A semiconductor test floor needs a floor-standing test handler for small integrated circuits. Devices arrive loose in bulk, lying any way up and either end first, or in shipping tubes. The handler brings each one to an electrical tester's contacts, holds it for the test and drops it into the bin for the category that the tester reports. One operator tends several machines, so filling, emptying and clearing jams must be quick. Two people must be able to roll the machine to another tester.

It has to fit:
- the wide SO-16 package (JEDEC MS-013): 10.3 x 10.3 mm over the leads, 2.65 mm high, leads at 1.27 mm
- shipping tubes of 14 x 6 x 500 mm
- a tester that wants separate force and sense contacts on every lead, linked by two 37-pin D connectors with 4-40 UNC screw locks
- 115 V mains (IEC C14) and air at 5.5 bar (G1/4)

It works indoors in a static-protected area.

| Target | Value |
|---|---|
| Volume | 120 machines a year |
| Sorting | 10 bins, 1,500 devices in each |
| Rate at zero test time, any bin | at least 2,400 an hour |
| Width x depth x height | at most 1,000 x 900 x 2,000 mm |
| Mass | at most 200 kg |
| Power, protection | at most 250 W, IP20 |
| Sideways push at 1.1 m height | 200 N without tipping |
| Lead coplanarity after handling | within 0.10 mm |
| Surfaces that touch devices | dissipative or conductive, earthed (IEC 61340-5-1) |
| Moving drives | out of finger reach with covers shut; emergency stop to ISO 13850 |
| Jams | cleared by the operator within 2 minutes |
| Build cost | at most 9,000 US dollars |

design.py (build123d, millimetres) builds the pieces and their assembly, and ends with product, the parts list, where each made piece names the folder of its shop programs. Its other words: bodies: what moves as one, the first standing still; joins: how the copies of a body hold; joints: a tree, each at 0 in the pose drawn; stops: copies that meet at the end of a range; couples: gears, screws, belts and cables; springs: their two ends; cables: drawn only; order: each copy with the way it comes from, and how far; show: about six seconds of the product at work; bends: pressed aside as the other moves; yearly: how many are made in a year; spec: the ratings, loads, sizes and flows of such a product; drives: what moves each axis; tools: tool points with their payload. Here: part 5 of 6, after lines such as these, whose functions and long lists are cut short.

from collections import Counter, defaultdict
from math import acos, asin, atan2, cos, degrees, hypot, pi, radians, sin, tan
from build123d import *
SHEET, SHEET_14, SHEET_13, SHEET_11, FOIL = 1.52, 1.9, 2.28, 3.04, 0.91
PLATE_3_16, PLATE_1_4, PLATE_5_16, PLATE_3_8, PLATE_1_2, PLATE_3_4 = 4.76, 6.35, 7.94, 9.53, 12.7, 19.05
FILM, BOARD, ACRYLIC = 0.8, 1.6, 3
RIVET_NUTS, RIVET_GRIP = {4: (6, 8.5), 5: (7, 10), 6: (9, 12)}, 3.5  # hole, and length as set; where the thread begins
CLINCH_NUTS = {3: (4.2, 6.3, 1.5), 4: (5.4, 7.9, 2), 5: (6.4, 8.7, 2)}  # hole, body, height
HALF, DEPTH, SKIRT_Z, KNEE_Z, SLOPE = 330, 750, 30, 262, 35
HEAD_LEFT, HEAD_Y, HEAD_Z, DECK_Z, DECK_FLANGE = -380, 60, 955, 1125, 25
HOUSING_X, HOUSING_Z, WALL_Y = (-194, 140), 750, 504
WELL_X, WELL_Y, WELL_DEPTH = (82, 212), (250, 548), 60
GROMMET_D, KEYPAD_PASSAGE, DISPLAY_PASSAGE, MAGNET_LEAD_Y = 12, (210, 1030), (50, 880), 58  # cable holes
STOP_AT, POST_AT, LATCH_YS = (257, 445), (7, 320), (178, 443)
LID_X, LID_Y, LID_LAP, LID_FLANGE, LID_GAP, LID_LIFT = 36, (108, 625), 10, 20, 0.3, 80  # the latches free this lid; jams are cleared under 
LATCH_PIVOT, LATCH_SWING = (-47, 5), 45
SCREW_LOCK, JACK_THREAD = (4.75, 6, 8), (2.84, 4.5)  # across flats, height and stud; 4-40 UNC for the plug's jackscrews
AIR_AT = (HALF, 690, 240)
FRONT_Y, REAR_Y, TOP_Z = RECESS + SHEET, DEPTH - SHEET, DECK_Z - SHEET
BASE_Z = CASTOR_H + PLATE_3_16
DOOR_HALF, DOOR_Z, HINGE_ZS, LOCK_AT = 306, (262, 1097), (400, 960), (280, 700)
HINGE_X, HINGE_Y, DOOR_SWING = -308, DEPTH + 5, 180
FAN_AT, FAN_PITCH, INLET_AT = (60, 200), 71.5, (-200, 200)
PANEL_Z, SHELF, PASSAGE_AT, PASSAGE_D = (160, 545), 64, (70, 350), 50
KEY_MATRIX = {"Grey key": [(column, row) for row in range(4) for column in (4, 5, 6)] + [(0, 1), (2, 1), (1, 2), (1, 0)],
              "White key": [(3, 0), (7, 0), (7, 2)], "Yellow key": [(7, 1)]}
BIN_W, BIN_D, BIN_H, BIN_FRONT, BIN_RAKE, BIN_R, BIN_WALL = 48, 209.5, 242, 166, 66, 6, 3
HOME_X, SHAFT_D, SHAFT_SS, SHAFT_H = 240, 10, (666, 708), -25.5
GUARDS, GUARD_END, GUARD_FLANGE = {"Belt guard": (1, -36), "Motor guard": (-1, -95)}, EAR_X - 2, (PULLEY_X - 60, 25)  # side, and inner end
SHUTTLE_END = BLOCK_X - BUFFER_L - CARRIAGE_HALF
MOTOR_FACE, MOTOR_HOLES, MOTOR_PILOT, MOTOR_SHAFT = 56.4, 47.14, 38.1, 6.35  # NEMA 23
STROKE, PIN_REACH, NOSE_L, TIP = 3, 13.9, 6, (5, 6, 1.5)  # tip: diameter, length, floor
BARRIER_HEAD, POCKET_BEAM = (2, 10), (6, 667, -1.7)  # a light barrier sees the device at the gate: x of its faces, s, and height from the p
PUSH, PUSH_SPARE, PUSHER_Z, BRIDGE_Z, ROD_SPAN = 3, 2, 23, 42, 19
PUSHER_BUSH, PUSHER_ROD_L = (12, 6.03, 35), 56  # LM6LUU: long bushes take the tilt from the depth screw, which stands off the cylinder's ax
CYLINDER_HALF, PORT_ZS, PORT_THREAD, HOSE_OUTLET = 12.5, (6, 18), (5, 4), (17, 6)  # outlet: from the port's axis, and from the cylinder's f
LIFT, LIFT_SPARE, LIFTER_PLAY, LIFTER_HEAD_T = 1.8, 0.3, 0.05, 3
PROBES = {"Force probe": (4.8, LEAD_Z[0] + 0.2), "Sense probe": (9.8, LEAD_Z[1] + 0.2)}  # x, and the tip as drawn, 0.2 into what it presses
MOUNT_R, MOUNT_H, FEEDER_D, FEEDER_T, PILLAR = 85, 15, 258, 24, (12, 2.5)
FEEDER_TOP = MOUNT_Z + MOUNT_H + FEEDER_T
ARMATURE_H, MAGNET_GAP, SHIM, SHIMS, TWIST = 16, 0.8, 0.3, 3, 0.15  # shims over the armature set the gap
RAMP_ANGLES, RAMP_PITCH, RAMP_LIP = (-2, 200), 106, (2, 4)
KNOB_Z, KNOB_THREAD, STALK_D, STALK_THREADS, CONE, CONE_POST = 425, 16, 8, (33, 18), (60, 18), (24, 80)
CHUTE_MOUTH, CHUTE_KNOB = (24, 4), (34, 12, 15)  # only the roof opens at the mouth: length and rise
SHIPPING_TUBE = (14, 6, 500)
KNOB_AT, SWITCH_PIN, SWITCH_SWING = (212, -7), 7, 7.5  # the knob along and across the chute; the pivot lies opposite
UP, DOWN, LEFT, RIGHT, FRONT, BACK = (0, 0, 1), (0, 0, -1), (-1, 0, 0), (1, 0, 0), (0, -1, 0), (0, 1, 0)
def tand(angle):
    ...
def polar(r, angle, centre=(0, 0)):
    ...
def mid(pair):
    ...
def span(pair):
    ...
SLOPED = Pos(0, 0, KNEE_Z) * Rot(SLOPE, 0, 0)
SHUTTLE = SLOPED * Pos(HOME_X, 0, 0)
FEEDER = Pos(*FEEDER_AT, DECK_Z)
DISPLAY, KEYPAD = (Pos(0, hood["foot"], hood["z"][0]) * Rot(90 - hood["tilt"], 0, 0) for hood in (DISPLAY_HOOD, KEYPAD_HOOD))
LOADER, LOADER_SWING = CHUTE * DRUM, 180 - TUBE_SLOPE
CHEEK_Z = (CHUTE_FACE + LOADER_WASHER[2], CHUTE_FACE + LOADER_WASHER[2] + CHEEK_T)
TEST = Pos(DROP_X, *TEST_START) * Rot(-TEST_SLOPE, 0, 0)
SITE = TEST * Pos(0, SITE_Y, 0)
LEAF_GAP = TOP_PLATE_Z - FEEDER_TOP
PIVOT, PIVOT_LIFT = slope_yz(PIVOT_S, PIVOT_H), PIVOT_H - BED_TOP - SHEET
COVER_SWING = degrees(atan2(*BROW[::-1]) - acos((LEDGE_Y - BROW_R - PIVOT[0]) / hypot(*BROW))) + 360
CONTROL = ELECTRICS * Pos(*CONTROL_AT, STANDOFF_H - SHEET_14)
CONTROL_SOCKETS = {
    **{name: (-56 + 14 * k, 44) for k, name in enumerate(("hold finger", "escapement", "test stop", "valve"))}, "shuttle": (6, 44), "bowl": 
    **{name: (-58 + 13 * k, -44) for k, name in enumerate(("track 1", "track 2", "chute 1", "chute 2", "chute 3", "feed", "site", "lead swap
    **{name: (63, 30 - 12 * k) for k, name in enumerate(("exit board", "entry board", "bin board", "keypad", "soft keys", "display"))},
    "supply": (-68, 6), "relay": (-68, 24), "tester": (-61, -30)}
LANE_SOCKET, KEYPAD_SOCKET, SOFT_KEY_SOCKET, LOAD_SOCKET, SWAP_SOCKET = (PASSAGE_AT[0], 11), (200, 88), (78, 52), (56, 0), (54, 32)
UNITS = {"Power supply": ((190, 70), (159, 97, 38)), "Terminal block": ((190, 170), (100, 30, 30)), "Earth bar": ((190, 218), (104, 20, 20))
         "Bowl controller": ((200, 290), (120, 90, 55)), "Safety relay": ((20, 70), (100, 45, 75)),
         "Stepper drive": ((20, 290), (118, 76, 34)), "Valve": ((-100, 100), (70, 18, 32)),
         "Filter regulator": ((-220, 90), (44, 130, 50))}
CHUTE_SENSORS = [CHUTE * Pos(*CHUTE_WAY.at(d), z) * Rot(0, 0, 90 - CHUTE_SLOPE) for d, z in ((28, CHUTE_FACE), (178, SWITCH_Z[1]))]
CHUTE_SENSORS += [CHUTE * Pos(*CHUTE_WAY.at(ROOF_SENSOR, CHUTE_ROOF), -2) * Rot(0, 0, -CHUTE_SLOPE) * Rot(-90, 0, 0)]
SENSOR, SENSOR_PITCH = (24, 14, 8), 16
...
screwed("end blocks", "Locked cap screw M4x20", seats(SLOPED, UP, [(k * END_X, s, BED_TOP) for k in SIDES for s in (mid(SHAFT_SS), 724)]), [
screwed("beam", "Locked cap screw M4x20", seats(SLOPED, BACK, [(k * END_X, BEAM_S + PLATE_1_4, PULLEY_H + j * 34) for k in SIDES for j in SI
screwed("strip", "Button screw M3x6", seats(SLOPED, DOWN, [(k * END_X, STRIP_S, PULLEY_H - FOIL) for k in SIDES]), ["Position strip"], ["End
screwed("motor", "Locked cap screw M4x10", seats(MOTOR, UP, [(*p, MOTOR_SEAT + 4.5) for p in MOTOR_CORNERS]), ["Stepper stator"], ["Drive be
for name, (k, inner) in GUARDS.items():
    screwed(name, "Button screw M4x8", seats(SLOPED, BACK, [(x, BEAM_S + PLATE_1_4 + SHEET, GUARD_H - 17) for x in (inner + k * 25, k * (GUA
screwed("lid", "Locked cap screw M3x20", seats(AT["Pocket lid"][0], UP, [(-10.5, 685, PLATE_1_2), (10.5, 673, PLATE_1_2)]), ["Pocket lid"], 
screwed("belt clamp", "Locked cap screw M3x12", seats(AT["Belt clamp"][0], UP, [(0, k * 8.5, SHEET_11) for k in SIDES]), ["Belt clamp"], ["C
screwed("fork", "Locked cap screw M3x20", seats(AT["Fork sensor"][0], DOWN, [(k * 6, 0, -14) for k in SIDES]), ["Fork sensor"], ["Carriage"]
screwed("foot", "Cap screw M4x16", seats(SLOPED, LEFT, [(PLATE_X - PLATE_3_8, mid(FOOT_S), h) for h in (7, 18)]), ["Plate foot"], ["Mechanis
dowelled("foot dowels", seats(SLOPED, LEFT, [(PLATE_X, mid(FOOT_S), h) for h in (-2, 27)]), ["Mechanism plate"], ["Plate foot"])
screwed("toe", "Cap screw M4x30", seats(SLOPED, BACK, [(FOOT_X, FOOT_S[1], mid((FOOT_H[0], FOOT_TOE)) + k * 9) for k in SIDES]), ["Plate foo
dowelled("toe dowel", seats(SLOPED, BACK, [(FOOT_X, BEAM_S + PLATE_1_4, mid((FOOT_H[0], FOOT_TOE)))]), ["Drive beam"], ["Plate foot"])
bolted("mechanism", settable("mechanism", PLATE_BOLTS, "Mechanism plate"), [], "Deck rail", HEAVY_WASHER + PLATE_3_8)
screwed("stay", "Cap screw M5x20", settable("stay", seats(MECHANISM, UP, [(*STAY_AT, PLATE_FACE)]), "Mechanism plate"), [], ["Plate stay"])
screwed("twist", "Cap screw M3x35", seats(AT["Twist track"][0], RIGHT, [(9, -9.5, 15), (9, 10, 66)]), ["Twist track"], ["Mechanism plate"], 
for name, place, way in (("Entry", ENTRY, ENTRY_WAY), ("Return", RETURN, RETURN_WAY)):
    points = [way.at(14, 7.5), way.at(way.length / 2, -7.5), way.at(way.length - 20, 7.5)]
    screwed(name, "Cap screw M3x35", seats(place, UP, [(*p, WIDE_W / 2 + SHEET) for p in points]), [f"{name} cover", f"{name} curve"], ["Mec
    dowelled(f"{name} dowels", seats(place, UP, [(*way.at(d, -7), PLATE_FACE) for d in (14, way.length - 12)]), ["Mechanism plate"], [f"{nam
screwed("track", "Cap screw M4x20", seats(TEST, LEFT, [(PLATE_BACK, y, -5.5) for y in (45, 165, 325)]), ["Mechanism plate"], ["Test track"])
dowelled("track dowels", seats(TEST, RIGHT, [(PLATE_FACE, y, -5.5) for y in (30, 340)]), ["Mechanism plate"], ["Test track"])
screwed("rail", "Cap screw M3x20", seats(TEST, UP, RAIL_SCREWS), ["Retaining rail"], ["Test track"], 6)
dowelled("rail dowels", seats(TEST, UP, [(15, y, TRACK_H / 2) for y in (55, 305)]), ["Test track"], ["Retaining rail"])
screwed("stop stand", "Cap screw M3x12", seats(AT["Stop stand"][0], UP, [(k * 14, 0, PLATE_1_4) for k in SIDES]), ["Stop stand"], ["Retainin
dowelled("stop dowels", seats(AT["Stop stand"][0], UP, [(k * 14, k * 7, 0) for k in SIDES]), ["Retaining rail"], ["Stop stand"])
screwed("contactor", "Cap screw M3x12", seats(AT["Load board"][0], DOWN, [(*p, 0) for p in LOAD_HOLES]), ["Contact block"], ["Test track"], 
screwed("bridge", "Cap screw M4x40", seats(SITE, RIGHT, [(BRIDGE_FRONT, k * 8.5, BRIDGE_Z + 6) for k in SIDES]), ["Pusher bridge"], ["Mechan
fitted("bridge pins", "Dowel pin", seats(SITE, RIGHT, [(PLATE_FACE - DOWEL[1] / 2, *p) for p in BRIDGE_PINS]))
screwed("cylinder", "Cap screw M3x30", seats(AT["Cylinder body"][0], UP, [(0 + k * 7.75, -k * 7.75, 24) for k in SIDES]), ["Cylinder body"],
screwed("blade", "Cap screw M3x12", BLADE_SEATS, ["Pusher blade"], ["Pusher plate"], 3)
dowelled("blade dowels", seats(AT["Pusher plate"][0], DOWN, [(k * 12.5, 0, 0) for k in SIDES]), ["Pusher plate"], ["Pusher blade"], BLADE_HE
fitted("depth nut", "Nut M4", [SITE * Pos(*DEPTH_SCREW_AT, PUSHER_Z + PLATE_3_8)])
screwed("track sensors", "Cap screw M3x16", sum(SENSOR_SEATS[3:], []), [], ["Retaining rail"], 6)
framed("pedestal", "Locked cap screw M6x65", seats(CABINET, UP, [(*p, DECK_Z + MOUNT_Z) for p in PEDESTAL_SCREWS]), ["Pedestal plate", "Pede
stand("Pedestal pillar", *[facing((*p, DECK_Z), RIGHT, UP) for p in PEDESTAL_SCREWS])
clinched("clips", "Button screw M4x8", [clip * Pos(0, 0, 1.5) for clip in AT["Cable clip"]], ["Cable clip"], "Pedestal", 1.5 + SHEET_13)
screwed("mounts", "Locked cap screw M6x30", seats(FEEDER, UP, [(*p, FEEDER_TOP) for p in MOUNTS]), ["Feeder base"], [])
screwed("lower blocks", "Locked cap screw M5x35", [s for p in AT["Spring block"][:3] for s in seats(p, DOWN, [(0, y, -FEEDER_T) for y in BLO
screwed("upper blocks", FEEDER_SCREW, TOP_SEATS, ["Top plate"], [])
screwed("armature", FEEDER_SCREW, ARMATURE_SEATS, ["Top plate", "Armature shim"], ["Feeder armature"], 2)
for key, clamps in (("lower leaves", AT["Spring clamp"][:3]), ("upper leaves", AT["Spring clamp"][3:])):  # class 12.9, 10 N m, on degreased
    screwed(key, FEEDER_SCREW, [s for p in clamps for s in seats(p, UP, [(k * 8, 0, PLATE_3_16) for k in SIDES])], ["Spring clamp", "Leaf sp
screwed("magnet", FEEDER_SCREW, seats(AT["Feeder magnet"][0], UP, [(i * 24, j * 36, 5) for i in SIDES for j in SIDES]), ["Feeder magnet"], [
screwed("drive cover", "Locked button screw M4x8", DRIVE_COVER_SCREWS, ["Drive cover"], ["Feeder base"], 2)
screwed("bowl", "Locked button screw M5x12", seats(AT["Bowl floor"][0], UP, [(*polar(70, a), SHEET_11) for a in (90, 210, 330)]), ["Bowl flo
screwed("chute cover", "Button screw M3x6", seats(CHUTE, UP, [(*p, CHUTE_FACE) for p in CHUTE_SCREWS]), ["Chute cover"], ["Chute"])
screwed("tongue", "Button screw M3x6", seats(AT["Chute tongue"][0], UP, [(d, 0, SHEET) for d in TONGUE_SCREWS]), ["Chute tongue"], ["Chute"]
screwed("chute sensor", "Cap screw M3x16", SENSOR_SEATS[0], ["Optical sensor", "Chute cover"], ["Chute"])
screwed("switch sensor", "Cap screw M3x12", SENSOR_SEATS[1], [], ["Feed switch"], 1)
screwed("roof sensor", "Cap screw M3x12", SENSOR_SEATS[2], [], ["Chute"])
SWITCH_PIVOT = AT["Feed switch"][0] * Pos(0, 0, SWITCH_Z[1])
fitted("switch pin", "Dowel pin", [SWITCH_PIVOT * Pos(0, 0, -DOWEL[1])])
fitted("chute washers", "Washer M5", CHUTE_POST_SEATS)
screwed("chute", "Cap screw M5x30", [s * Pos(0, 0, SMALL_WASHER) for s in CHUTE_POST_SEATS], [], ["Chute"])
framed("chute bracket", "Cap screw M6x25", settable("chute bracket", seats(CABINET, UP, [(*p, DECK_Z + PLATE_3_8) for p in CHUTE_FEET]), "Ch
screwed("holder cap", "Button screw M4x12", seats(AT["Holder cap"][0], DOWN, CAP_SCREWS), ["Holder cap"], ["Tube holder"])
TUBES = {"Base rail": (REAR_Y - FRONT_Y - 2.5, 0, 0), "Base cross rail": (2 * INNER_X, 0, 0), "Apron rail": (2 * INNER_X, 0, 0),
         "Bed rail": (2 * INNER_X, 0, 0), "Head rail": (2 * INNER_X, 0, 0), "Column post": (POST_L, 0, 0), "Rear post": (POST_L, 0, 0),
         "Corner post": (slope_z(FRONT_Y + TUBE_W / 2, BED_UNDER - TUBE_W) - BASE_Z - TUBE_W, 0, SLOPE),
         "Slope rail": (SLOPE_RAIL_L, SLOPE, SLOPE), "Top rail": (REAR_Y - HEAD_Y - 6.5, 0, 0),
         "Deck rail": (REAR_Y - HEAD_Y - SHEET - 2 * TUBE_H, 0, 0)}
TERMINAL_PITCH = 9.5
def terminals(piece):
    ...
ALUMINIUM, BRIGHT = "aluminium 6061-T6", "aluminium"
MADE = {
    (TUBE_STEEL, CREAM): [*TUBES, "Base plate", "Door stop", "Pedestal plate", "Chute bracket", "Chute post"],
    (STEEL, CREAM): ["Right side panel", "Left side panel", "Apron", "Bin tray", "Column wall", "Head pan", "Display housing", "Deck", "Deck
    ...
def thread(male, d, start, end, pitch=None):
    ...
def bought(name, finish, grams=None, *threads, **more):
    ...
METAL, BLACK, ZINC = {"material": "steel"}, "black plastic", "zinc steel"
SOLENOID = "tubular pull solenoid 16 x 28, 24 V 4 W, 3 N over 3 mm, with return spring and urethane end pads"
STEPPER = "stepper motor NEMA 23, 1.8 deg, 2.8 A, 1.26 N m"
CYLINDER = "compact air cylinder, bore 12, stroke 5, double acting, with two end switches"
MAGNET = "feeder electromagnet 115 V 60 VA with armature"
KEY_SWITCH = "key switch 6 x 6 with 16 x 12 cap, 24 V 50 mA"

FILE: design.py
SPRING_PROBE = "spring probe for 1.27 pitch in a solder-tail receptacle, gold plated, 2 A, stroke 1.3, 0.15 N preload and 0.4 N a mm"
PIECES = {name: {"folder": name.lower().replace(" ", "_").replace("-", "_"), "material": material, "finish": finish}
          for (material, finish), names in MADE.items() for name in names}
PIECES |= {name: {"bought": "ISO4762 " + name.split()[-1]} for name in AT if name.startswith("Cap screw")}
PIECES |= {name: {"bought": "ISO7380 " + name.split()[-1], "finish": ZINC} for name in AT if name.startswith("Button screw")}
# Locked screws have a patch of thread lock
PIECES |= {name: {"bought": ("ISO4762 " if "cap" in name else "ISO7380 ") + name.split()[-1]} for name in AT if name.startswith("Locked")}
PIECES |= {f"Clinch nut M{d}": {"bought": f"CLINCH M{d}"} for d in CLINCH_NUTS}
PIECES |= {f"Rivet nut M{d}": bought(f"flush rivet nut M{d}, knurled, grip 0.5 to 3", ZINC, grams, thread(False, d, -RIVET_GRIP, -RIVET_NUTS[d][1]), **METAL)
           for d, grams in zip(RIVET_NUTS, (1, 1.4, 3))}
PIECES |= {
    "Nut M12": {"bought": "ISO4032 M12"}, "Nut M6": {"bought": "ISO4032 M6"}, "Nut M5": {"bought": "ISO4032 M5"}, "Nut M4": {"bought": "ISO4032 M4"}, "Nut M3": {"bought": "ISO4032 M3"},
    "Dowel pin": {"bought": "ISO2338 3x12"}, "Lock nut M6": {"bought": "ISO7040 M6"}, "Earth stud": {"bought": "STUD M5x12"},
    "Standoff M3x8": {"bought": "STANDOFF M3x8"}, "Standoff M3x12": {"bought": "STANDOFF M3x12"},
    "Pulley set screw": {"bought": "ISO4026 M4x8"}, "Depth screw": {"bought": "ISO4026 M4x20"},
    "Stud M3x8": {"bought": "STUD M3x8"}, "Stud M3x16": {"bought": "STUD M3x16"}, "Washer M5": {"bought": "ISO7089 M5"},
    "Washer M6": {"bought": "ISO7089 M6"}, "Washer M8": {"bought": "ISO7089 M8"}, "E-clip": {"bought": "DIN6799 4"},
    "Bearing inner ring": {"bought": "BEARING 625"}, "Bearing outer ring": {"bought": "BEARING 625"},
    "Weld nut M12": bought("hexagon weld nut M12, DIN 929", "steel", 14, thread(False, 12, 0, 10), **METAL),
    "Heavy washer": bought("heavy washer 6.4 x 17 x 3, DIN 7349", ZINC, 4.6, **METAL),
    "Serrated washer": bought("serrated lock washer 5.3 x 10, DIN 6798 A", ZINC, 0.3, **METAL),
    "Diamond pin": bought("diamond locating pin 3 x 12, hardened and ground", "steel", 0.5, **METAL),
    "Wall shim": bought("shim washer 5.3 x 10 x 2, chosen to suit", ZINC, 0.9, **METAL),
    "Cover pin": bought("shoulder screw 6 x 8, M5", "blackened steel", 6, thread(True, 5, 0, -9.5), **METAL),
    "Friction washer": bought("nylon friction washer 6.4 x 18 x 1.6, DIN 9021", "white plastic", 0.4, material="PA6"),
    "Hinge spring": bought("disc springs 12.5 x 6.2 x 0.35, DIN 2093, three in series, 2.4 free, 130 N at 1.8", "blackened steel", 0.8, material="spring steel"),
    "Loader pivot": bought("shoulder screw 8 x 20, M6, ISO 7379, with a patch of thread lock", "steel", 15, thread(True, 6, 0, -11), **METAL),
    "Loader washer": bought("nylon friction washer 8.4 x 24 x 2, DIN 9021", BLACK, 0.9, material="PA6"),
    "Loader spring": bought("disc springs 16 x 8.2 x 0.6, DIN 2093, eight in series, 8.4 free, 320 N at 6.5", "blackened steel", 5.6, material="spring steel"),
    "Rest pad": bought("hardened rest pad 6 x 5, DIN 6321", "steel", 1.7, **METAL),
    "Chute knob": bought("knurled knob 34, M4 x 15 stud", BLACK, 12, thread(True, 4, 0, -CHUTE_KNOB[2])),
    "Cable clip": bought("nylon cable clip 6", "#e4e2d2 plastic", 0.6, material="PA6"),
    "Flat cable clip": bought("nylon cable clip for 4 mm, closes to 3.7", "#e4e2d2 plastic", 0.4, material="PA6"),
    "Castor fork": bought("swivel castor 75, M12 stem, 80 kg", ZINC, 330, thread(True, 12, 0, 20), **METAL),
    "Castor wheel": bought("swivel castor 75, M12 stem, 80 kg", BLACK, 130),
    "Levelling foot": bought("levelling foot 50, M12 x 100", ZINC, 210, thread(True, 12, 24, 120), **METAL),
    "Display": bought("flat display module, 7 inch, serial, 5 V 2 W", "#5d6690 plastic", 280),
    "Grey key": bought(KEY_SWITCH, "#77777f plastic", 2), "White key": bought(KEY_SWITCH, "#e4e2d2 plastic", 2),
    "Yellow key": bought(KEY_SWITCH, "#dcdc96 plastic", 2), "Red key": bought(KEY_SWITCH, "#c8453c plastic", 2), "Start key": bought(KEY_SWITCH, "#3a3a48 plastic", 2),
    "Latch": bought("toggle latch 70", "chrome", 17, **METAL), "Latch lever": bought("toggle latch 70", "chrome", 18, **METAL),
    "Latch keeper": bought("keeper for toggle latch", "chrome", 6, **METAL),
    "Emergency stop button": bought("emergency stop button 22 mm, latching, 2 NC, 24 V 3 A", "#a5362e plastic", 60, thread(True, 22, 0, -16, 1.5)),
    "Button nut": bought("ring nut M22 x 1.5", BLACK, 4, thread(False, 22, 0, 5, 1.5)),
    "Tester socket": bought("D socket, 37 pins", ZINC, 20),
    "Screw lock M3x8": bought("female screw lock 4-40 UNC for D sockets, stud M3 x 8", "nickel", 1, thread(True, 3, 0, -SCREW_LOCK[2]),
                              thread(False, JACK_THREAD[0], SCREW_LOCK[1], SCREW_LOCK[1] - JACK_THREAD[1], 25.4 / 40), **METAL),
    "Air inlet": bought("bulkhead air coupling G1/4 with slide valve, M12 shank, 10 bar", "chrome", 160, thread(True, 12, 0, -16), material="brass"),
    "Thumb screw": bought("thumb screw M5 x 16", BLACK, 8, thread(True, 5, 0, -16)),
    "Hinge leaf": bought("surface hinge 60 x 48", ZINC, 45, **METAL), "Hinge wing": bought("surface hinge 60 x 48", ZINC, 35, **METAL),
    "Lock body": bought("quarter-turn lock M16, grip 42", "chrome", 40, thread(True, 16, 0, -41, 1), **METAL),
    "Lock barrel": bought("quarter-turn lock M16, grip 42", "chrome", 20, thread(False, 4, -LOCK_REACH - SHEET_11, -LOCK_REACH + 8), **METAL),
    "Lock nut": bought("thin nut M16 x 1", ZINC, 4, thread(False, 16, 0, 4, 1), **METAL),
    "Fan": bought("fan 80 x 25, 24 V 2 W", BLACK, 85),
    "Mains inlet": bought("mains inlet IEC C14 with line filter and 6 A breaker switch", BLACK, 180),
    "Transformer": bought("isolating transformer 115 V 400 VA with thermal fuse", "dark grey paint", 6200, **METAL),
    "Earth lug": bought("ring terminal M5", "brass", 2, material="brass"),

    "Earth lug M6": bought("ring terminal M6", "brass", 2, material="brass"),
    "Earth bar": bought("earth terminal bar, 8 ways", "brass", 110),
    "Power supply": bought("power supply 115 V to 24 V 6.5 A 150 W", BRIGHT, 650),
    "Terminal block": bought("fused terminal block, 7 ways, 250 V 10 A", "grey plastic", 90),
    "Bowl controller": bought("vibratory feeder controller 115 V 2 A, 40 to 140 Hz", "#3d5a80 paint", 520),
    "Safety relay": bought("safety relay 24 V, 3 contacts 250 V 6 A, automatic reset", "yellow plastic", 260),
    "Stepper drive": bought("stepper drive 24 V 4.2 A, step and direction", BLACK, 280),
    "Valve": bought("solenoid valve 5/2, M5 ports, 24 V 1 W", "grey plastic", 90),
    "Filter regulator": bought("filter regulator G1/4 with gauge, pressure switch and 24 V dump valve, 10 bar", "grey plastic", 420),
    "Light pipe": bought("press-in light pipe, 5 mm stem, 22 mm lens", "#d8c45a plastic", 4, material="PC"),
    "Optical sensor": bought("reflective optical sensor, 5 V 0.1 W", BLACK, 8),
    "Cover switch": bought("cover interlock switch, non-contact, 24 V 0.1 A", BLACK, 8),
    "Lid switch": bought("lid interlock switch, inductive, 24 V 0.1 A", BLACK, 8),
    "Barrier head": bought("light barrier head 2 x 10, sender or receiver, 5 V 0.05 W", "chrome", 0.3, **METAL),
    **{name: bought(SPRING_PROBE, "gold", 0.05, material="phosphor bronze") for name in PROBES},
    "Switch magnet": bought("disc magnet 8 x 3", "chrome", 1, **METAL),
    "Feed sensor": bought("optical sensor M5 with background suppression, 5 V 0.1 W", "chrome", 6, thread(True, 5, 0, -28), **METAL),
    "Fork sensor": bought("fork light barrier, home switch and lane encoder, 5 V 0.1 W", BLACK, 5),
    "Guide shaft": bought("hardened ground shaft 10 h6 x 613", "steel", 380, **METAL),
    "Pusher rod": bought(f"hardened ground shaft 6 h6 x {PUSHER_ROD_L}", "steel", 12, **METAL),
    "Buffer": bought("rubber buffer 24 x 10 x 27", "black rubber", 5, material="rubber"),
    "Ball bush LM10UU": bought("linear ball bush LM10UU", "steel", 30, **METAL),
    "Ball bush LM6LUU": bought("linear ball bush LM6LUU", "steel", 16, **METAL),
    "Stepper stator": bought(STEPPER, "black paint", 500, **METAL), "Stepper rotor": bought(STEPPER, "steel", 200, **METAL),
    "Drive pulley": bought("timing pulley XL, 24 teeth, bore 6.35", BRIGHT, 42, thread(False, 4, (0, -3, 14.5), (0, -12, 14.5)), material="aluminium"),
    "Idler pulley": bought("timing pulley XL, 24 teeth, bore 16", BRIGHT, 30, material="aluminium"),
    "Belt": bought("toothed belt 480XL037, 5.08 mm pitch", "black rubber", 26, material="rubber"),
    "Solenoid coil": bought(SOLENOID, ZINC, 30, thread(True, 8, 0, -NOSE_L), **METAL), "Solenoid plunger": bought(SOLENOID, "steel", 6, **METAL),
    "Cylinder body": bought(CYLINDER, BRIGHT, 32, *[thread(False, PORT_THREAD[0], (CYLINDER_HALF, 0, z), (CYLINDER_HALF - PORT_THREAD[1] - 1, 0, z)) for z in PORT_ZS], material="aluminium"),
    "Speed controller": bought("meter-out speed controller, elbow, M5, for 4 mm hose", "chrome", 7, thread(True, PORT_THREAD[0], 0, -PORT_THREAD[1]), material="brass"),
    "Cylinder rod": bought(CYLINDER, "steel", 12, thread(True, 4, PUSHER_Z + PLATE_3_8 - BRIDGE_Z - PLATE_3_4, PUSHER_Z + PLATE_3_8 - BRIDGE_Z - PLATE_3_4 - 8), **METAL),
    "Device": bought("integrated circuit SO-16 wide, under test", BLACK, 0.45, prop=True),
    "Shipping tube": bought("antistatic IC shipping tube 14 x 6 x 500", "clear", 22, material="PVC", prop=True),
    "Rubber mount": bought("rubber mount 25 x 15, M6 stud and bush", "black rubber", 22, thread(True, 6, 0, -10), thread(False, 6, MOUNT_H, MOUNT_H - 7)),
    "Feeder magnet": bought(MAGNET, "dark grey paint", 1400, **METAL),
    "Feeder armature": bought(MAGNET, "steel", 330, *[thread(False, 5, (k * 22, 0, 0), (k * 22, 0, -10)) for k in SIDES], **METAL),
    "Finger pad": bought("urethane cap 5 x 6 for a 3 mm pin", "#c9862b rubber", 0.1, material="rubber"),
    "Cable bush": bought("push-in cable bush, hole 14, bore 10", "black rubber", 2, material="rubber"),
    "Tube sleeve": bought("spacer 10 x 6.4 x 17.5", ZINC, 6, **METAL),
    "Panel spacer": bought("spacer 10 x 5.3 x 4", ZINC, 2, **METAL),
    "Panel grommet": bought("rubber grommet, hole 50, bore 44", "black rubber", 5, material="rubber"),
    "Grommet": bought("split rubber grommet, hole 12, bore 8.6", "black rubber", 1, material="rubber"),
}
for name in (*PROBES, "Bin spring"):
    PIECES[name]["flexible"] = True
PIECES["Earth post"]["threads"] = [thread(True, 6, 0, -10)]
PIECES["Idler axle"]["threads"] = [thread(True, 6, MOTOR_SEAT - PLATE_1_4, MOTOR_SEAT - PLATE_1_4 + 16)]
PIECES["Plate stay"]["threads"] = [thread(True, 5, 0, -12)]
PIECES["Stalk"]["threads"] = [thread(True, STALK_D, 0, STALK_THREADS[0]), thread(True, STALK_D, span(STALK_Z) - STALK_THREADS[1], span(STALK_Z))]
PIECES["Top plate"]["threads"] = [thread(False, STALK_D, 0, PLATE_1_2)]
PIECES["Clamp cone"]["threads"] = [thread(False, STALK_D, 0, CONE[1])]
PIECES["Knob"]["threads"] = [thread(False, STALK_D, 0, KNOB_THREAD)]

# ---------------------------------------------------------------- bodies, joins and joints


def all_of(*pieces):
    return [f"{piece}-{k + 1}" for piece in pieces for k in range(len(AT[piece]))]


def those(piece, *numbers):
    return [f"{piece}-{k}" for k in numbers]


def fixings(*keys):
    return [name for key in keys for name, _ in FIXINGS[key]]


def joined(how, host, *copies):
    return [[copy, host, how] for copy in copies]


def spot(place, point=(0, 0, 0)):
    return [round(v, 3) for v in (place * Pos(*point)).position]


def toward(place, way=UP):
    return [round(v, 6) for v in (place * Pos(*way)).position - place.position]


def host_of(place, pieces):
    """The copy of these pieces that lies nearest: a tube by its centre line, any other by its origin."""
    def distance(piece, k):
        x, y, z = (AT[piece][k].inverse() * place).position
        return hypot(x - min(max(x, 0), TUBES.get(piece, [0])[0]), y / 2, z)
    piece, k = min(((piece, k) for piece in pieces for k in range(len(AT[piece]))), key=lambda copy: distance(*copy))
    return f"{piece}-{k + 1}"


BOWL_TOOLING = all_of("Bowl rim", "Spiral track", "Selector", "Outer ramp", "Exit wiper", "Outer pan", "Pan end")
BODIES = {
    "frame": ["Base plate-1"],
    "bowl": BOWL_TOOLING + all_of("Top plate", "Armature shim", "Feeder armature", "Bowl floor", "Bowl wall", "Ramp lip", "Fence", "Outlet guide", "Sensor boss", "Feed sensor", "Clamp cone", "Stalk", "Knob")
    + those("Spring block", 4, 5, 6) + those("Spring clamp", 4, 5, 6) + fixings("upper blocks", "armature", "upper leaves", "bowl", "Top plate washer", "Top plate lug", "Top plate earth"),
    "hold finger": ["Solenoid plunger-1", "Finger pad-1"],
    "escapement": ["Solenoid plunger-2", "Finger pad-2"],
    "test stop": ["Solenoid plunger-3", "Stop finger-1"],
    "pusher": all_of("Pusher plate", "Pusher blade", "Contact bridge", "Pusher rod", "Cylinder rod", "Depth screw") + fixings("blade", "blade dowels", "depth nut"),
    "lifter": all_of("Lifter", "Device"),
    "shuttle": all_of("Carriage", "Ball bush LM10UU", "Pocket lid", "Belt clamp", "Fork sensor") + ["Solenoid coil-4"] + those("Barrier head", 3, 4) + fixings("lid", "belt clamp", "fork"),
    "gate": ["Solenoid plunger-4", "Finger pad-3"],
    "shuttle motor": all_of("Stepper rotor", "Drive pulley", "Pulley set screw"),
    "idler": all_of("Idler pulley", "Bearing outer ring"),
    "cover": all_of("Amber cover", "Cover cheek", "Switch magnet"),
    "door": all_of("Rear door", "Hinge wing", "Lock body", "Lock nut") + fixings("hinge wings", "hinge wings nuts", "Rear door stud", "Rear door washer", "Rear door lug", "Rear door nut"),
    "lock": all_of("Lock barrel", "Lock cam") + fixings("lock cam"),
    "tube loader": all_of("Tube holder", "Holder cap", "Tube guide", "Shipping tube") + fixings("holder cap"),
    "feed switch": ["Feed switch-1", "Optical sensor-2"] + fixings("switch sensor"),
    "head lid": all_of("Head lid", "Deck well", "Latch keeper") + fixings("keepers", "keeper nuts"),
    **{f"latch {k + 1}": [name] for k, name in enumerate(all_of("Latch lever"))},
    **{f"bin {k + 1}": [name] for k, name in enumerate(all_of("Bin"))},
}

JOINS = joined("weld", "Base plate-1", *all_of("Base rail", "Base cross rail", "Weld nut M12"))  # MIG, in a jig
for k in (1, 2):
    JOINS += joined("weld", f"Base rail-{k}", f"Corner post-{k}", f"Column post-{k}", f"Rear post-{k}", *all_of("Base cross rail"))
    JOINS += joined("weld", f"Slope rail-{k}", f"Corner post-{k}", f"Column post-{k}", *all_of("Bed rail"))
    JOINS += joined("weld", f"Top rail-{k}", f"Column post-{k}", f"Rear post-{k}", *all_of("Head rail"))
    JOINS += joined("weld", f"Corner post-{k}", "Apron rail-1") + joined("weld", f"Head rail-{k}", *all_of("Deck rail"))
    JOINS += joined("weld", f"Rear post-{k}", *those("Door stop", 2 * k - 1, 2 * k))
JOINS += [[nut, host_of(place, tubes), "crimp"] for key, tubes in RIVETED.items() for nut, place in FIXINGS[key]]  # upset with a rivet nut tool
JOINS += [[nut, host_of(place, [sheet]), "press"] for key, sheet in CLINCHED.items() for nut, place in FIXINGS[key]]
JOINS += [["Chute post-1", "Chute bracket-1", "weld"], ["Ramp lip-1", "Outer ramp-1", "weld"]]
JOINS += [["Bin tray-1", "Apron-1", "weld"], ["Display housing-1", "Head pan-1", "weld"], ["Deck well-1", "Head lid-1", "weld"],
          ["Skirt end-1", "Column wall-1", "weld"], ["Skirt end-2", "Shuttle guard-1", "weld"]]  # TIG, stitched
JOINS += joined("weld", "Bin tray-1", *all_of("Bin divider"))
JOINS += joined("weld", "Bezel-1", *all_of("Bezel cheek", "Bezel bracket", "Display hood", "Keypad hood", "Display hood side", "Keypad hood side"))
JOINS += joined("weld", "Bowl wall-1", "Bowl floor-1", *BOWL_TOOLING) + joined("weld", "Outer pan-1", "Fence-1", "Outlet guide-1") + joined("weld", "Bowl rim-1", "Sensor boss-1")
JOINS += [["Name strip-1", "Bezel-1", "glue"], ["Display overlay-1", "Display hood-1", "glue"], ["Keypad overlay-1", "Keypad hood-1", "glue"]]  # elastic transfer tape
JOINS += joined("glue", "Amber cover-1", *all_of("Cover cheek")) + joined("glue", "Cover cheek-1", "Switch magnet-1")
JOINS += joined("solder", "Keypad board-1", *all_of(*KEY_MATRIX)) + joined("solder", "Soft key board-1", *all_of("Red key", "Start key"))
JOINS += joined("solder", "Load board-1", *all_of(*PROBES)) + joined("glue", "Pusher blade-1", *all_of("Contact bridge"))
for host, keys in (("Electrics panel", ["control posts"]), ("Keypad hood", ["keypad posts"]), ("Display hood", ["soft key posts", "screen posts"]), ("Bin tray", ["bin posts"]),
                   ("Lane bed", ["lane posts"]), ("Drive beam", ["toe dowel"]), ("Test track", ["rail dowels"]), ("Retaining rail", ["stop dowels"]), ("Pusher plate", ["blade dowels"]),
                   ("Mechanism plate", ["Entry dowels", "Return dowels", "track dowels", "bridge pins", "foot dowels"]), ("Chute", ["switch pin"])):
    JOINS += joined("press", f"{host}-1", *fixings(*keys))
for host, piece in (("Lane bed-1", "Light pipe"), ("End block-1", "Guide shaft"), ("End block-2", "Guide shaft"), ("Guide shaft-1", "Buffer"),
                    ("Pusher plate-1", "Pusher rod"), ("Solenoid plunger-3", "Stop finger"), ("Retaining rail-1", "Rest pad")):
    JOINS += joined("press", host, *all_of(piece))
for host, piece in (("Carriage-1", "Ball bush LM10UU"), ("Idler pulley-1", "Bearing outer ring"), ("Pusher bridge-1", "Ball bush LM6LUU")):
    JOINS += joined("glue", host, *all_of(piece))  # retaining compound
JOINS += joined("glue", "Test track-1", *those("Barrier head", 1, 2)) + joined("glue", "Carriage-1", *those("Barrier head", 3, 4))
TIPS = {1: "Finger pad-1", 2: "Finger pad-2", 4: "Finger pad-3"}
JOINS += [[tip, f"Solenoid plunger-{k}", "press"] for k, tip in TIPS.items()]
JOINS += [[grommet, f"{host}-1", "snap"] for grommet, host in zip(all_of("Grommet"), ["Deck"] * len(DECK_GROMMETS) + ["Head pan", "Display housing"] + ["Right side panel"] * 2)]
JOINS += [["E-clip-1", "Idler axle-1", "snap"], ["Cable bush-1", "Pedestal-1", "snap"], ["Panel grommet-1", "Electrics panel-1", "snap"]]
JOINS += [["Device-1", "Lifter-1", "rests"], ["Shipping tube-1", "Tube guide-1", "rests"]]


def joint(name, kind, place, way, travel=None, on="frame", **more):
    return {"name": name, "type": kind, "on": on, "moves": name, "at": spot(place), "axis": toward(place, way), **({"range": travel} if travel else {}), **more}


SHUTTLE_RANGE = [-SHUTTLE_END - HOME_X, SHUTTLE_END - HOME_X]
JOINTS = [
    # All three leaves make the bowl's hinge, and lift it by 0.17 as it turns
    joint("bowl", "hinge", FEEDER * Pos(0, 0, FEEDER_TOP + LEAF_GAP / 2), UP, [-TWIST, TWIST], flexes="Leaf spring-1"),
    *[joint(name, "slide", place, UP, [0, STROKE]) for name, place in zip(("hold finger", "escapement", "test stop"), SOLENOIDS)],
    joint("pusher", "slide", SITE * Pos(0, 0, BRIDGE_Z), UP, [0, PUSH]),
    joint("lifter", "slide", SITE, UP, [-LIFT_SPARE, LIFT], after={"pusher": PUSH}),
    joint("shuttle", "slide", SHUTTLE * Pos(0, SHAFT_SS[0], SHAFT_H), RIGHT, SHUTTLE_RANGE),
    joint("gate", "slide", SOLENOIDS[3], UP, [0, STROKE], "shuttle"),
    joint("shuttle motor", "hinge", MOTOR, UP),
    joint("idler", "hinge", IDLER, UP),
    joint("cover", "hinge", Pos(0, *PIVOT), LEFT, [0, COVER_SWING], holds_by=["Friction washer-3", "Cover cheek-1"]),
    joint("tube loader", "hinge", LOADER * Pos(0, 0, mid(CHEEK_Z)), DOWN, [0, LOADER_SWING], holds_by=["Loader washer-2", "Tube holder-1"]),
    joint("feed switch", "hinge", SWITCH_PIVOT * Pos(0, 0, -PLATE_3_16 / 2), DOWN, [0, SWITCH_SWING], holds_by=["Chute knob-1", "Feed switch-1"]),
    *[joint(f"latch {k + 1}", "hinge", place * Pos(0, *LATCH_PIVOT), RIGHT, [0, LATCH_SWING], holds_by=[f"Latch lever-{k + 1}", f"Latch-{k + 1}"]) for k, place in enumerate(LATCHES)],
    joint("head lid", "slide", Pos(mid(WELL_X), mid(WELL_Y), DECK_Z), UP, [0, LID_LIFT], loose=True, after={"latch 1": LATCH_SWING, "latch 2": LATCH_SWING}),
    joint("door", "hinge", Pos(HINGE_X, HINGE_Y, mid(HINGE_ZS)), UP, [0, DOOR_SWING], after={"lock": 90}),  # mains, belt and pulleys lie behind this keyed door
    joint("lock", "hinge", LOCK, UP, None, "door"),  # stops inside the lock allow a quarter turn
    *[joint(f"bin {k + 1}", "slide", place, FRONT, [0, BIN_D], comes_out=True) for k, place in enumerate(AT["Bin"])],
]


# ---------------------------------------------------------------- order of assembly


def put(names, way=None, travel=40, **more):
    names = names if isinstance(names, list) else [names if names[0] == "@" or names[-1].isdigit() and "-" in names[-3:] else f"{names}-1"]
    return [{"put": names, **({"from": list(way), "travel": travel} if way else {}), **more}]


def along_own_z(piece, *numbers, travel=25, way=UP):
    return [step for k in numbers or range(1, len(AT[piece]) + 1) for step in put(those(piece, k), toward(AT[piece][k - 1], way), travel)]


def driven(*keys, way=UP):
    """Steps that bring in the screws, pins or standoffs of these fastenings, those that point alike at once."""
    steps = []
    for key in keys:
        alike = defaultdict(list)
        for name, place in FIXINGS[key]:
            alike[tuple(round(v, 4) + 0 for v in toward(place, way))].append(name)
        length = int(name.split("x")[-1].split("-")[0]) if "x" in name else 12
        steps += [step for direction, names in alike.items() for step in put(names, direction, length + 4)]
    return steps


def reached(key, *moves, back=14, inward=0):
    """Screws inside the cabinet, one at a time: each backs out along its axis, moves in from the wall, then makes these moves."""
    steps = []
    for name, place in FIXINGS[key]:
        aside = [[-inward if place.position.X > 0 else inward, 0, 0]] if inward else []
        steps += put([name], path=[toward(place, (0, 0, back)), *aside, *moves])
    return steps


def earthed(host):
    return put(fixings(f"{host} washer"), toward(LUGS[host]), 8) + put(fixings(f"{host} lug"), toward(LUGS[host]), 8) + driven(f"{host} earth")


def studded(host):
    return driven(f"{host} stud", way=DOWN) + driven(f"{host} washer", f"{host} lug", f"{host} nut")


def built(name, *steps):
    return [{"group": name, "steps": [step for part in steps for step in part]}]


def solenoid(k):
    axis = SOLENOIDS[k - 1]
    return built(f"solenoid {k}", put([f"Solenoid coil-{k}", f"Solenoid plunger-{k}"]), put(TIPS[k], toward(axis, DOWN), 10)) + put(f"@solenoid {k}", toward(axis))


OFF_SLOPE, INTO_SLOPE, UPHILL, DOWNHILL = (toward(SLOPED, way) for way in (UP, DOWN, BACK, FRONT))
OFF_TRACK, UNDER_TRACK = toward(TEST), toward(TEST, DOWN)

FRAME_STEPS = (put("Base plate") + put(all_of("Weld nut M12"), UP) + put(all_of("Base rail"), UP) + put(all_of("Base cross rail"), UP) + put(all_of("Corner post", "Column post", "Rear post"), UP)
               + put("Apron rail", FRONT) + put(all_of("Slope rail"), UP) + put(all_of("Bed rail"), OFF_SLOPE) + put(all_of("Top rail"), UP)
               + put(all_of("Head rail"), UP, 60) + put(all_of("Deck rail"), UP, 60) + put(all_of("Door stop"), BACK) + driven(*RIVETED))
for k in range(1, 5):
    FRAME_STEPS += put([f"Castor fork-{k}", f"Castor wheel-{k}"], DOWN) + built(f"foot {k}", put(those("Levelling foot", k)), put(those("Nut M12", 4 + k), UP, 50)) + put(f"@foot {k}", DOWN)
    FRAME_STEPS += put(those("Nut M12", k), path=[[0, 0, 55], [700, 0, 0]])

ELECTRICS_STEPS = (
    put("Transformer", path=[[0, 0, 60], [320, 0, 0]]) + reached("transformer", [260, 0, 0], back=130) + earthed("Base plate")
    + built("electrics", put("Electrics panel"), driven("control posts", way=DOWN), driven("panel earth nuts", "shelf clip nuts", *[f"{unit} nuts" for unit in UNITS]), put("Panel grommet", BACK),
            put(all_of(*UNITS) + fixings("Electrics panel washer"), BACK), driven("Electrics panel lug", "panel earth", *UNITS), put("Control board", BACK), driven("control posts screws"),
            put("Flat cable clip", UP), driven("shelf clip"))
    + put("@electrics", path=[[0, 10, 0], [700, 0, 0]]) + reached("electrics panel", [700, 0, 0], back=90))

SORTER_STEPS = (
    built("apron", put("Apron"), put("Bin tray", BACK), put(all_of("Bin divider"), UP), driven("bin posts", "bin spring", "Bin tray stud", way=DOWN), put("Bin spring", DOWN),
          driven("bin spring nuts", "Bin tray washer", "Bin tray lug", "Bin tray nut"), put("Lane board-3", BACK), driven("bin posts screws"))
    + put("@apron", path=[[0, 0, 14], [0, -320, 0]]) + driven("apron", "apron strips")
    + built("carriage", put("Carriage"), put("Ball bush LM10UU-1", LEFT), put(those("Ball bush LM10UU", 2, 3), RIGHT), put("Pocket lid", OFF_SLOPE), driven("lid"),
            solenoid(4), along_own_z("Barrier head", 3, 4), put("Fork sensor", INTO_SLOPE), driven("fork"))
    + built("idler", put("Idler pulley"), put(["Bearing inner ring-1", "Bearing outer ring-1"], DOWNHILL), put(["Bearing inner ring-2", "Bearing outer ring-2"], UPHILL),
            put("Idler axle", UPHILL), put("E-clip", LEFT, 12))
    + built("beam", put("Drive beam"), driven("toe dowel"), put(["Stepper stator-1", "Stepper rotor-1"], UPHILL), driven("motor"), put("Drive pulley", DOWNHILL), along_own_z("Pulley set screw"),
            put("@idler", DOWNHILL), put("Washer M6-1", UPHILL), put("Lock nut M6", UPHILL))
    + built("shuttle axis", put("End block-2"), put(all_of("Guide shaft"), RIGHT), put("Buffer-2", RIGHT, 620), put("@carriage", RIGHT, 120), put("Buffer-1", RIGHT, 60),
            put("End block-1", RIGHT), put("Position strip", DOWNHILL), driven("strip"), put("@beam", UPHILL), driven("beam"), put("Belt", in_place="wound"),
            put("Belt clamp", OFF_SLOPE), driven("belt clamp"), put(all_of(*GUARDS), OFF_SLOPE, 70), driven(*GUARDS))
    + built("sorter", put("Lane bed"), driven("lane posts", way=DOWN), put(those("Lane board", 1, 2), INTO_SLOPE), driven("lane posts screws"), earthed("Lane bed"),
            put(all_of("Guide plate", "Lane mouth", "Edge strip"), OFF_SLOPE), driven("guides", "mouths"), put("Exit hood", OFF_SLOPE), put("Hold-down bar", OFF_SLOPE),
            driven("hold-down"), put(all_of("Light pipe", "Hinge block", "Cover switch"), OFF_SLOPE), driven("hinge blocks", "cover switch"),
            put("@shuttle axis", INTO_SLOPE, 90), driven("end blocks"))
    + put("@sorter", path=[[110 * v for v in OFF_SLOPE], [0, -700, 0]]) + driven("bed") + reached("bed sleeves", back=42, inward=-100) + reached("bed nuts", back=30, inward=-100)
    + built("wall", put("Column wall"), put("Skirt end-1", LEFT), driven("shuttle guard nuts")) + put("@wall", FRONT, 520) + put(all_of("Wall shim"), BACK) + driven("wall left", "wall right")
    + built("shuttle guard", put("Shuttle guard"), put("Skirt end-2", RIGHT)) + put("@shuttle guard", FRONT) + driven("shuttle guard") + put("Plate stay", path=[[20, 0, 0], [0, 60, 0], [0, 0, 50], [0, 300, 0]]))

TEST_STEPS = (  # the probes are soldered once the block holds them upright
    built("contacts", put("Load board"), put(all_of(*PROBES), OFF_TRACK, 10), put("Contact block", OFF_TRACK), put("Lifter spring", OFF_TRACK), put("Lifter", OFF_TRACK))
    + built("stop", put("Stop stand"), put(["Solenoid coil-3", "Solenoid plunger-3"], OFF_TRACK), put("Stop finger", UNDER_TRACK))
    + built("rail", put("Retaining rail"), driven("stop dowels"), put("Rest pad", OFF_TRACK))
    + built("track", put("Test track"), driven("rail dowels"), along_own_z("Barrier head", 1, 2), put("@contacts", UNDER_TRACK), driven("contactor"),
            put("Device", OFF_TRACK), put("@rail", OFF_TRACK), driven("rail"), put("@stop", OFF_TRACK), driven("stop stand"), solenoid(1), solenoid(2),
            put(those("Optical sensor", 4, 5), OFF_TRACK), driven("track sensors"))
    + built("ram", put("Pusher plate"), put(all_of("Pusher rod"), OFF_TRACK), driven("blade dowels"), put("Pusher blade", UNDER_TRACK), driven("blade"),
            put(all_of("Contact bridge"), UNDER_TRACK, 10), put("Depth screw", OFF_TRACK), driven("depth nut"))
    + built("pusher", put("Pusher bridge"), put(all_of("Ball bush LM6LUU"), OFF_TRACK), put(["Cylinder body-1", "Cylinder rod-1"], OFF_TRACK), driven("cylinder"),
            put(all_of("Speed controller"), RIGHT), put("@ram", UNDER_TRACK))
    + built("test station", put("Mechanism plate"), driven("track dowels", "Entry dowels", "Return dowels", "foot dowels", "bridge pins"), put("@track", RIGHT), driven("track"),
            put("@pusher", OFF_TRACK), driven("bridge"), put(all_of("Entry curve", "Return curve"), RIGHT),
            put(all_of("Entry cover", "Return cover"), RIGHT), driven("Entry", "Return"), put("Twist track", RIGHT), driven("twist"), put("Plate foot", LEFT), driven("foot"),
            earthed("Mechanism plate"))
    + put("@test station", path=[[8 * v for v in UPHILL], [14, 0, 0], [0, 0, 520]]) + driven("toe", "mechanism washers", "stay washers", "mechanism", "stay")
    + reached("mechanism sleeves", [0, 0, 80], back=30) + reached("mechanism nuts", [0, 0, 80]))

CABINET_STEPS = (
    built("right side", put("Right side panel"), put(all_of("Bar spacer", "Air inlet") + those("Grommet", 7, 8), RIGHT), put("Side bar", RIGHT), driven("side bar"),
            put(all_of("Backing plate"), LEFT), put(those("Nut M6", 2, 3) + ["Nut M12-9"], LEFT))
    + put("@right side", RIGHT, 60) + put("Panel spacer", OFF_SLOPE) + put("Left side panel", LEFT) + driven("Right side", "Left side", "side flange") + along_own_z("Thumb screw")
    + built("interface", put("Interface box"), put(all_of("Tester socket"), BACK), driven("tester socket"), put(those("Nut M3", 1, 2, 3, 4), path=[[0, -6.3, 0], [-60, 0, 0]])) + put("@interface", RIGHT)
    + put(those("Washer M6", 2, 3), RIGHT) + driven("box")
    + built("door", put("Rear door"), driven("hinge wings nuts"), studded("Rear door"),
            *[put([f"Hinge leaf-{k}", f"Hinge wing-{k}"], BACK) for k in (1, 2)], driven("hinge wings"), put(["Lock body-1", "Lock barrel-1"], BACK, 50),
            put("Lock nut", FRONT, 50))
    + put("@door", BACK, 70) + driven("hinge leaves") + put("Lock cam", path=[[0, -10, 0], [-40, 0, 0], [0, 0, 500]]) + reached("lock cam", [0, 0, 500])
    + built("head", put("Head pan"), put("Display housing", DOWN), driven("latches nuts", "hatch nuts"), put(those("Grommet", 5, 6), FRONT), put("Service hatch", DOWN), driven("hatch"))
    + put("@head", FRONT, 720) + driven("head front") + reached("head rear", [0, 0, 250], back=40, inward=60)
    + built("keypad", put("Keypad board"), put(all_of(*KEY_MATRIX), toward(KEYPAD), 10))
    + built("soft keys", put("Soft key board"), put(all_of("Red key", "Start key"), toward(DISPLAY), 10))
    + [step for k, nut in enumerate(fixings("bezel nuts"), 1) for step in built(f"bracket {k}", put(those("Bezel bracket", k)), put([nut], FRONT, 10))]
    + built("bezel", put("Bezel"), put(all_of("Display hood", "Keypad hood"), BACK, 110), put(all_of("Display hood side", "Keypad hood side"), BACK, 110),
            put(all_of("Bezel cheek"), BACK, 110), *[put(f"@bracket {k}", BACK, 110) for k in (1, 2, 3)], driven("keypad posts", "soft key posts", "screen posts"),
            put("@keypad", toward(KEYPAD, DOWN), 15), put("@soft keys", toward(DISPLAY, DOWN), 15), put("Display", toward(DISPLAY, DOWN), 15),
            driven("keypad posts screws", "soft key posts screws", "screen posts screws"),
            put("Keypad overlay", toward(KEYPAD), 6), put("Display overlay", toward(DISPLAY), 6), put("Name strip", FRONT))
    + put("@bezel", FRONT) + reached("bezel", [0, 0, 250], back=40, inward=60)
    + built("deck", put("Deck"), driven("lid switch", way=DOWN), put("Lid switch", DOWN), driven("lid switch nuts"), put(all_of("Stop guard", "Earth post") + those("Grommet", 1, 2, 3, 4), UP),
            put("Emergency stop button", UP, 60), put("Earth lug M6", DOWN), put(["Button nut-1", "Nut M6-1"], DOWN, 60))
    + put("@deck", UP, 90) + driven("deck")
    + built("lid", put("Head lid"), driven("keepers", way=DOWN), put("Deck well", DOWN), put(all_of("Latch keeper"), RIGHT), driven("keeper nuts")) + put("@lid", UP, LID_LIFT)
    + [step for k in (1, 2) for step in put([f"Latch-{k}", f"Latch lever-{k}"], RIGHT)] + driven("latches"))

FEEDER_STEPS = (
    put(all_of("Pedestal pillar"), UP) + built("pedestal", put("Pedestal"), driven("clips nuts"), put(all_of("Cable clip"), FRONT), driven("clips")) + put("@pedestal", UP, 60)
    + put("Pedestal plate", UP) + driven("pedestal") + put("Cable bush", UP) + put(all_of("Rubber mount"), UP)
    + built("feeder base", put("Feeder base"), put(those("Spring block", 1, 2, 3) + ["Feeder magnet-1"], UP), driven("lower blocks", "magnet"), earthed("Feeder base"))
    + put("@feeder base", UP) + driven("mounts") + along_own_z("Leaf spring", travel=10) + along_own_z("Spring clamp", 1, 2, 3, travel=10) + driven("lower leaves")
    + built("top plate", put("Top plate"), *[put([shim], DOWN) for shim in all_of("Armature shim")],
            put(those("Spring block", 4, 5, 6) + ["Feeder armature-1"], DOWN), driven("upper blocks", "armature"), earthed("Top plate"))
    + put("@top plate", UP) + along_own_z("Spring clamp", 4, 5, 6, travel=10) + driven("upper leaves") + put("Drive cover", UP, 140) + driven("drive cover")
    + built("bowl", put("Bowl wall"), put("Selector", path=[[*polar(-22, RAMP_ANGLES[0]), 0], [0, 0, 60]]), put("Spiral track", DOWN, 130), put("Bowl floor", DOWN), put("Exit wiper", UP),
            put("Outer pan", DOWN), put("Fence", UP), put("Outlet guide", UP, 110), put("Pan end", toward(AT["Pan end"][0], RIGHT)), put("Outer ramp", UP, 110), put("Ramp lip", UP, 110),
            put("Bowl rim", UP), put("Sensor boss", UP), put("Feed sensor", UP))
    + put("@bowl", UP) + driven("bowl") + built("clamp", put("Stalk"), put("Clamp cone", DOWN, 100), put("Knob", UP)) + put("@clamp", UP, 140)
    + built("chute foot", put("Chute bracket"), put("Chute post", UP)) + put("@chute foot", path=[[0, 0, 3], [0, -100, 0]]) + driven("chute bracket washers", "chute bracket")
    + built("loader", put("Tube holder"), put("Tube guide", BACK), put("Holder cap", BACK), driven("holder cap"))
    + built("switch", put("Feed switch"), along_own_z("Optical sensor", 2), driven("switch sensor"))
    + built("chute", put("Chute"), driven("switch pin"), put("Chute cover", FRONT), driven("chute cover"), put("@switch", FRONT), put("Chute knob", FRONT),
            along_own_z("Optical sensor", 1, 3), driven("chute sensor", "roof sensor"), earthed("Chute"))
    + built("pivot", put("Loader pivot"), put("Loader spring", BACK), put("Washer M8", BACK), put("Loader washer-2", BACK), put("@loader", BACK, 60), put("Loader washer-1", BACK))
    + put("@chute", FRONT, 100) + driven("chute washers", "chute") + put("Chute tongue", UP) + driven("tongue")
    + put("@pivot", FRONT) + put("Shipping tube", toward(LOADER, RIGHT), SHIPPING_TUBE[2]))

CLOSING_STEPS = (
    put(all_of("Bin"), FRONT, BIN_D + 10)
    + built("cover", put("Amber cover"), put("Cover cheek-1", RIGHT), put("Cover cheek-2", LEFT), put("Switch magnet", LEFT)) + put("@cover", OFF_SLOPE, 100)
    + put(those("Friction washer", 1, 2), UPHILL)
    + [step for k in (1, 2) for step in built(f"hinge {k}", put(those("Cover pin", k)), along_own_z("Hinge spring", k, way=DOWN), along_own_z("Friction washer", k + 2, way=DOWN))
       + put(f"@hinge {k}", toward(COVER_HINGES[k - 1]))]
    + built("rear panel", put("Rear panel"), driven("inlet nuts"), studded("Rear panel"), put("Fan", FRONT), driven("fan", "fan nuts"), put("Mains inlet", BACK, 70), driven("inlet"))
    + put("@rear panel", BACK, 70) + driven("rear panel"))



BLACK_LEAD, GREY_LEAD, MAINS_LEAD, EARTH_LEAD, HOSE = "black rubber", "grey plastic", "#5a3a22 plastic", "#7fae2e plastic", "#2f6fd0 plastic"
LOOM_Y, LOOM_Z, OVER_WALL_Z = 708, 560, 1020  # the looms rise along the door stops and cross the column wall under the deck; their ties are left out


def at(place, *point):
    return (place * Pos(*point)).position


def cable(d, finish, *corners, last="frame"):
    """Straight runs from corner to corner, joined by bends of four diameters; the last run belongs to the body named."""
    corners = [Vector(corner) for corner in corners]
    ways = [(b - a).normalized() for a, b in zip(corners, corners[1:])]
    marks = [(corners[0], ways[0])]
    for corner, before, after in zip(corners[1:], ways, ways[1:]):
        setback = max(4 * d * tand(before.get_angle(after) / 2), 2)
        marks += [(corner - before * setback, before), (corner + after * setback, after)]
    marks.append((corners[-1], ways[-1]))
    return {"d": d, "finish": finish,
            "through": [[last if k >= len(marks) - 2 else "frame", [round(v, 2) for v in point], [round(v, 4) for v in way]] for k, (point, way) in enumerate(marks)]}


def terminal(unit, k):
    _, width, high = UNITS[unit][1]
    return at(AT[unit][0], (k - (terminals(unit) - 1) / 2) * TERMINAL_PITCH, width / 2 - 6, high - 4)


def socket(name):
    return at(CONTROL, *CONTROL_SOCKETS[name], BOARD + 3)


def behind(point, y):
    return point.X, y, point.Z


def link(d, finish, start, end, y):
    return cable(d, finish, start, behind(start, y), behind(end, y), end)


def loom(start, lane, z, x=236):
    """From a plug on the electrics panel up a rear corner: signals on the right, power on the left, each in its own lane."""
    x, y = x - 7 * (lane % 6), LOOM_Y + 7 * (lane // 6)
    return [start, behind(start, y), (x, y, LOOM_Z), (x, y, z)]


def to_lug(place):
    return [at(place, 0, 16, 22), at(place, 0, 16, 4)]


def to_station(start, lane, z, end, x=0):
    """Up the loom, through the column wall, and from the right to a point over the test track."""
    return [*loom(start, lane, z), (x, WALL_Y + 60, z), (x, end.Y, end.Z), end]


def to_front(start, dx, dz):
    """From a plug through the passage in the electrics panel."""
    x, z = PASSAGE_AT[0] + dx, PASSAGE_AT[1] + dz
    return [start, behind(start, 625 + dx), (x, 625 + dx, z)], x, z


INLET_BACK, WINDING = at(AT["Mains inlet"][0], 0, 0, -60), at(AT["Transformer"][0], 0, 0, 120)
EARTH, MAGNET_LEAD = at(LUGS["Base plate"], 0, 16, 4), Vector(*DECK_GROMMETS[2], OVER_WALL_Z)
MOTOR_PLUG = at(MOTOR, MOTOR_FACE / 2, 0, MOTOR_SEAT + 45)
LID_PLUG = at(AT["Lid switch"][0], 0, 0, SENSOR[2] + 7)
UNDER_PANEL_Z, REGULATOR = mid((BASE_Z, PANEL_Z[0])) + 8, at(AT["Filter regulator"][0], 0, 10, 20)
CABLES = [
    cable(6, MAINS_LEAD, INLET_BACK, behind(INLET_BACK, 655), (INLET_AT[0], 655, UNDER_PANEL_Z), (INLET_AT[0], 500, UNDER_PANEL_Z), (WINDING.X - 25, 500, UNDER_PANEL_Z),
          (WINDING.X - 25, 500, 270), WINDING + (-25, 0, 270 - WINDING.Z), WINDING - (25, 0, 0)),
    cable(6, MAINS_LEAD, WINDING, (WINDING.X, WINDING.Y, 270), (WINDING.X, 515, 270), (WINDING.X, 515, UNDER_PANEL_Z), (-145, 515, UNDER_PANEL_Z), (-145, 630, UNDER_PANEL_Z),
          behind(terminal("Terminal block", 0), 630), terminal("Terminal block", 0)),
    cable(3, EARTH_LEAD, INLET_BACK + (-16, 0, 0), behind(INLET_BACK + (-16, 0, 0), 672), EARTH + (0, -34, 50), EARTH + (0, 0, 50), EARTH),
    link(6, MAINS_LEAD, terminal("Terminal block", 3), terminal("Power supply", 12), 615),
    link(6, MAINS_LEAD, terminal("Terminal block", 5), terminal("Safety relay", 6), 648),
    link(6, MAINS_LEAD, terminal("Safety relay", 5), terminal("Bowl controller", 6), 660),
    link(4, BLACK_LEAD, terminal("Power supply", 0), terminal("Safety relay", 4), 640),
    link(4, BLACK_LEAD, terminal("Power supply", 2), socket("supply"), 672),
    cable(3, BLACK_LEAD, terminal("Power supply", 4), behind(terminal("Power supply", 4), 680), (FAN_AT[0] - 36, 680, FAN_AT[1] + 20), (FAN_AT[0] - 36, REAR_Y - 25, FAN_AT[1] + 20)),
    link(4, BLACK_LEAD, terminal("Safety relay", 3), terminal("Stepper drive", 4), 640),
    link(3, BLACK_LEAD, terminal("Safety relay", 3), at(AT["Filter regulator"][0], 12, 0, UNITS["Filter regulator"][1][2] + 14), 655),
    link(4, BLACK_LEAD, terminal("Safety relay", 0), socket("relay"), 650),
    link(4, GREY_LEAD, socket("stepper"), terminal("Stepper drive", 0), 612),
    link(3, GREY_LEAD, socket("bowl"), terminal("Bowl controller", 0), 622),
    link(3, BLACK_LEAD, socket("valve"), terminal("Valve", 0), 632),
    link(3, GREY_LEAD, socket("pressure"), at(AT["Filter regulator"][0], 0, 0, UNITS["Filter regulator"][1][2] + 14), 640),
    cable(6, BLACK_LEAD, *loom(terminal("Stepper drive", 7), 18, MOTOR_PLUG.Z, -198), MOTOR_PLUG + (30, 0, 0), MOTOR_PLUG),
    cable(5, MAINS_LEAD, *loom(terminal("Bowl controller", 3), 19, OVER_WALL_Z, -198), MAGNET_LEAD + (1.6, 0, 0),
          at(FEEDER, 1.6, MAGNET_LEAD_Y, FEEDER_TOP + 35), at(FEEDER, 1.6, 29, FEEDER_TOP + 35)),
    cable(4, BLACK_LEAD, *loom(terminal("Safety relay", 1), 18, OVER_WALL_Z), (*STOP_AT, OVER_WALL_Z), at(AT["Emergency stop button"][0], 0, 0, -48)),
    cable(3, BLACK_LEAD, *loom(terminal("Safety relay", 1), 20, LID_PLUG.Z - 34), (LID_PLUG.X, 640, LID_PLUG.Z - 34), LID_PLUG - (0, 0, 34), LID_PLUG),
    cable(6, HOSE, (HALF - 26, *AIR_AT[1:]), (275, *AIR_AT[1:]), (275, REGULATOR.Y, REGULATOR.Z), REGULATOR + (22, 0, 0)),
    cable(6, HOSE, REGULATOR - (22, 0, 0), at(AT["Valve"][0], -UNITS["Valve"][1][0] / 2, 0, 20)),
]
for k, name in enumerate(("hold finger", "escapement", "test stop")):
    CABLES += [cable(3, BLACK_LEAD, *to_station(socket(name), k, 990 - 8 * k, at(SOLENOIDS[k], 0, 0, 45), 6 - 5 * k), at(SOLENOIDS[k], 0, 0, 28))]
for k, place in enumerate(AT["Optical sensor"][len(CHUTE_SENSORS):]):
    CABLES += [cable(3, GREY_LEAD, *to_station(socket(f"track {k + 1}"), 3 + k, 1000 - 120 * k, at(place, 0, 0, 32), 11 - 22 * k), at(place, 0, 0, SENSOR[2] + 7))]
CYLINDER_AT = AT["Cylinder body"][0]
for k, place in enumerate(AT["Speed controller"]):
    corner, outlet = (at(place, HOSE_OUTLET[0] + out, 0, HOSE_OUTLET[1]) for out in (18, 0))
    CABLES += [cable(4, HOSE, *to_station(terminal("Valve", 2 + k), 6 + k, 945 + 10 * k, corner, 3), outlet)]
CABLES += [cable(3, GREY_LEAD, *to_station(socket("cylinder"), 5, 965, at(CYLINDER_AT, CYLINDER_HALF, 8, 12), 8))]
BARRIER_ENDS = [[at(head, 0, 0, BARRIER_HEAD[1] + out) for out in (16, 0)] for head in AT["Barrier head"]]
SWAP_END = [at(AT["Load board"][0], *SWAP_SOCKET, BOARD + up) for up in (40, 3)]
CABLES += [cable(2, GREY_LEAD, *to_station(socket("site"), 11, 930, BARRIER_ENDS[0][0] + (0, 20, 20), 14), *BARRIER_ENDS[0]),
           cable(2, GREY_LEAD, *loom(socket("site"), 21, BARRIER_ENDS[1][0].Z - 20), (BARRIER_ENDS[1][0].X, 680, BARRIER_ENDS[1][0].Z - 20), *BARRIER_ENDS[1]),
           cable(3, BLACK_LEAD, *to_station(socket("lead swap"), 17, 1008, SWAP_END[0], 16), SWAP_END[1])]

# Earth: from the base plate to the bar, and from there to door, panels, feeder, tracks, chute, bins and the deck's post; only sheathed cable passes the other skins
BAR = [terminal("Earth bar", k) for k in range(terminals("Earth bar"))]
run, x, z = to_front(BAR[0], -8, -4)
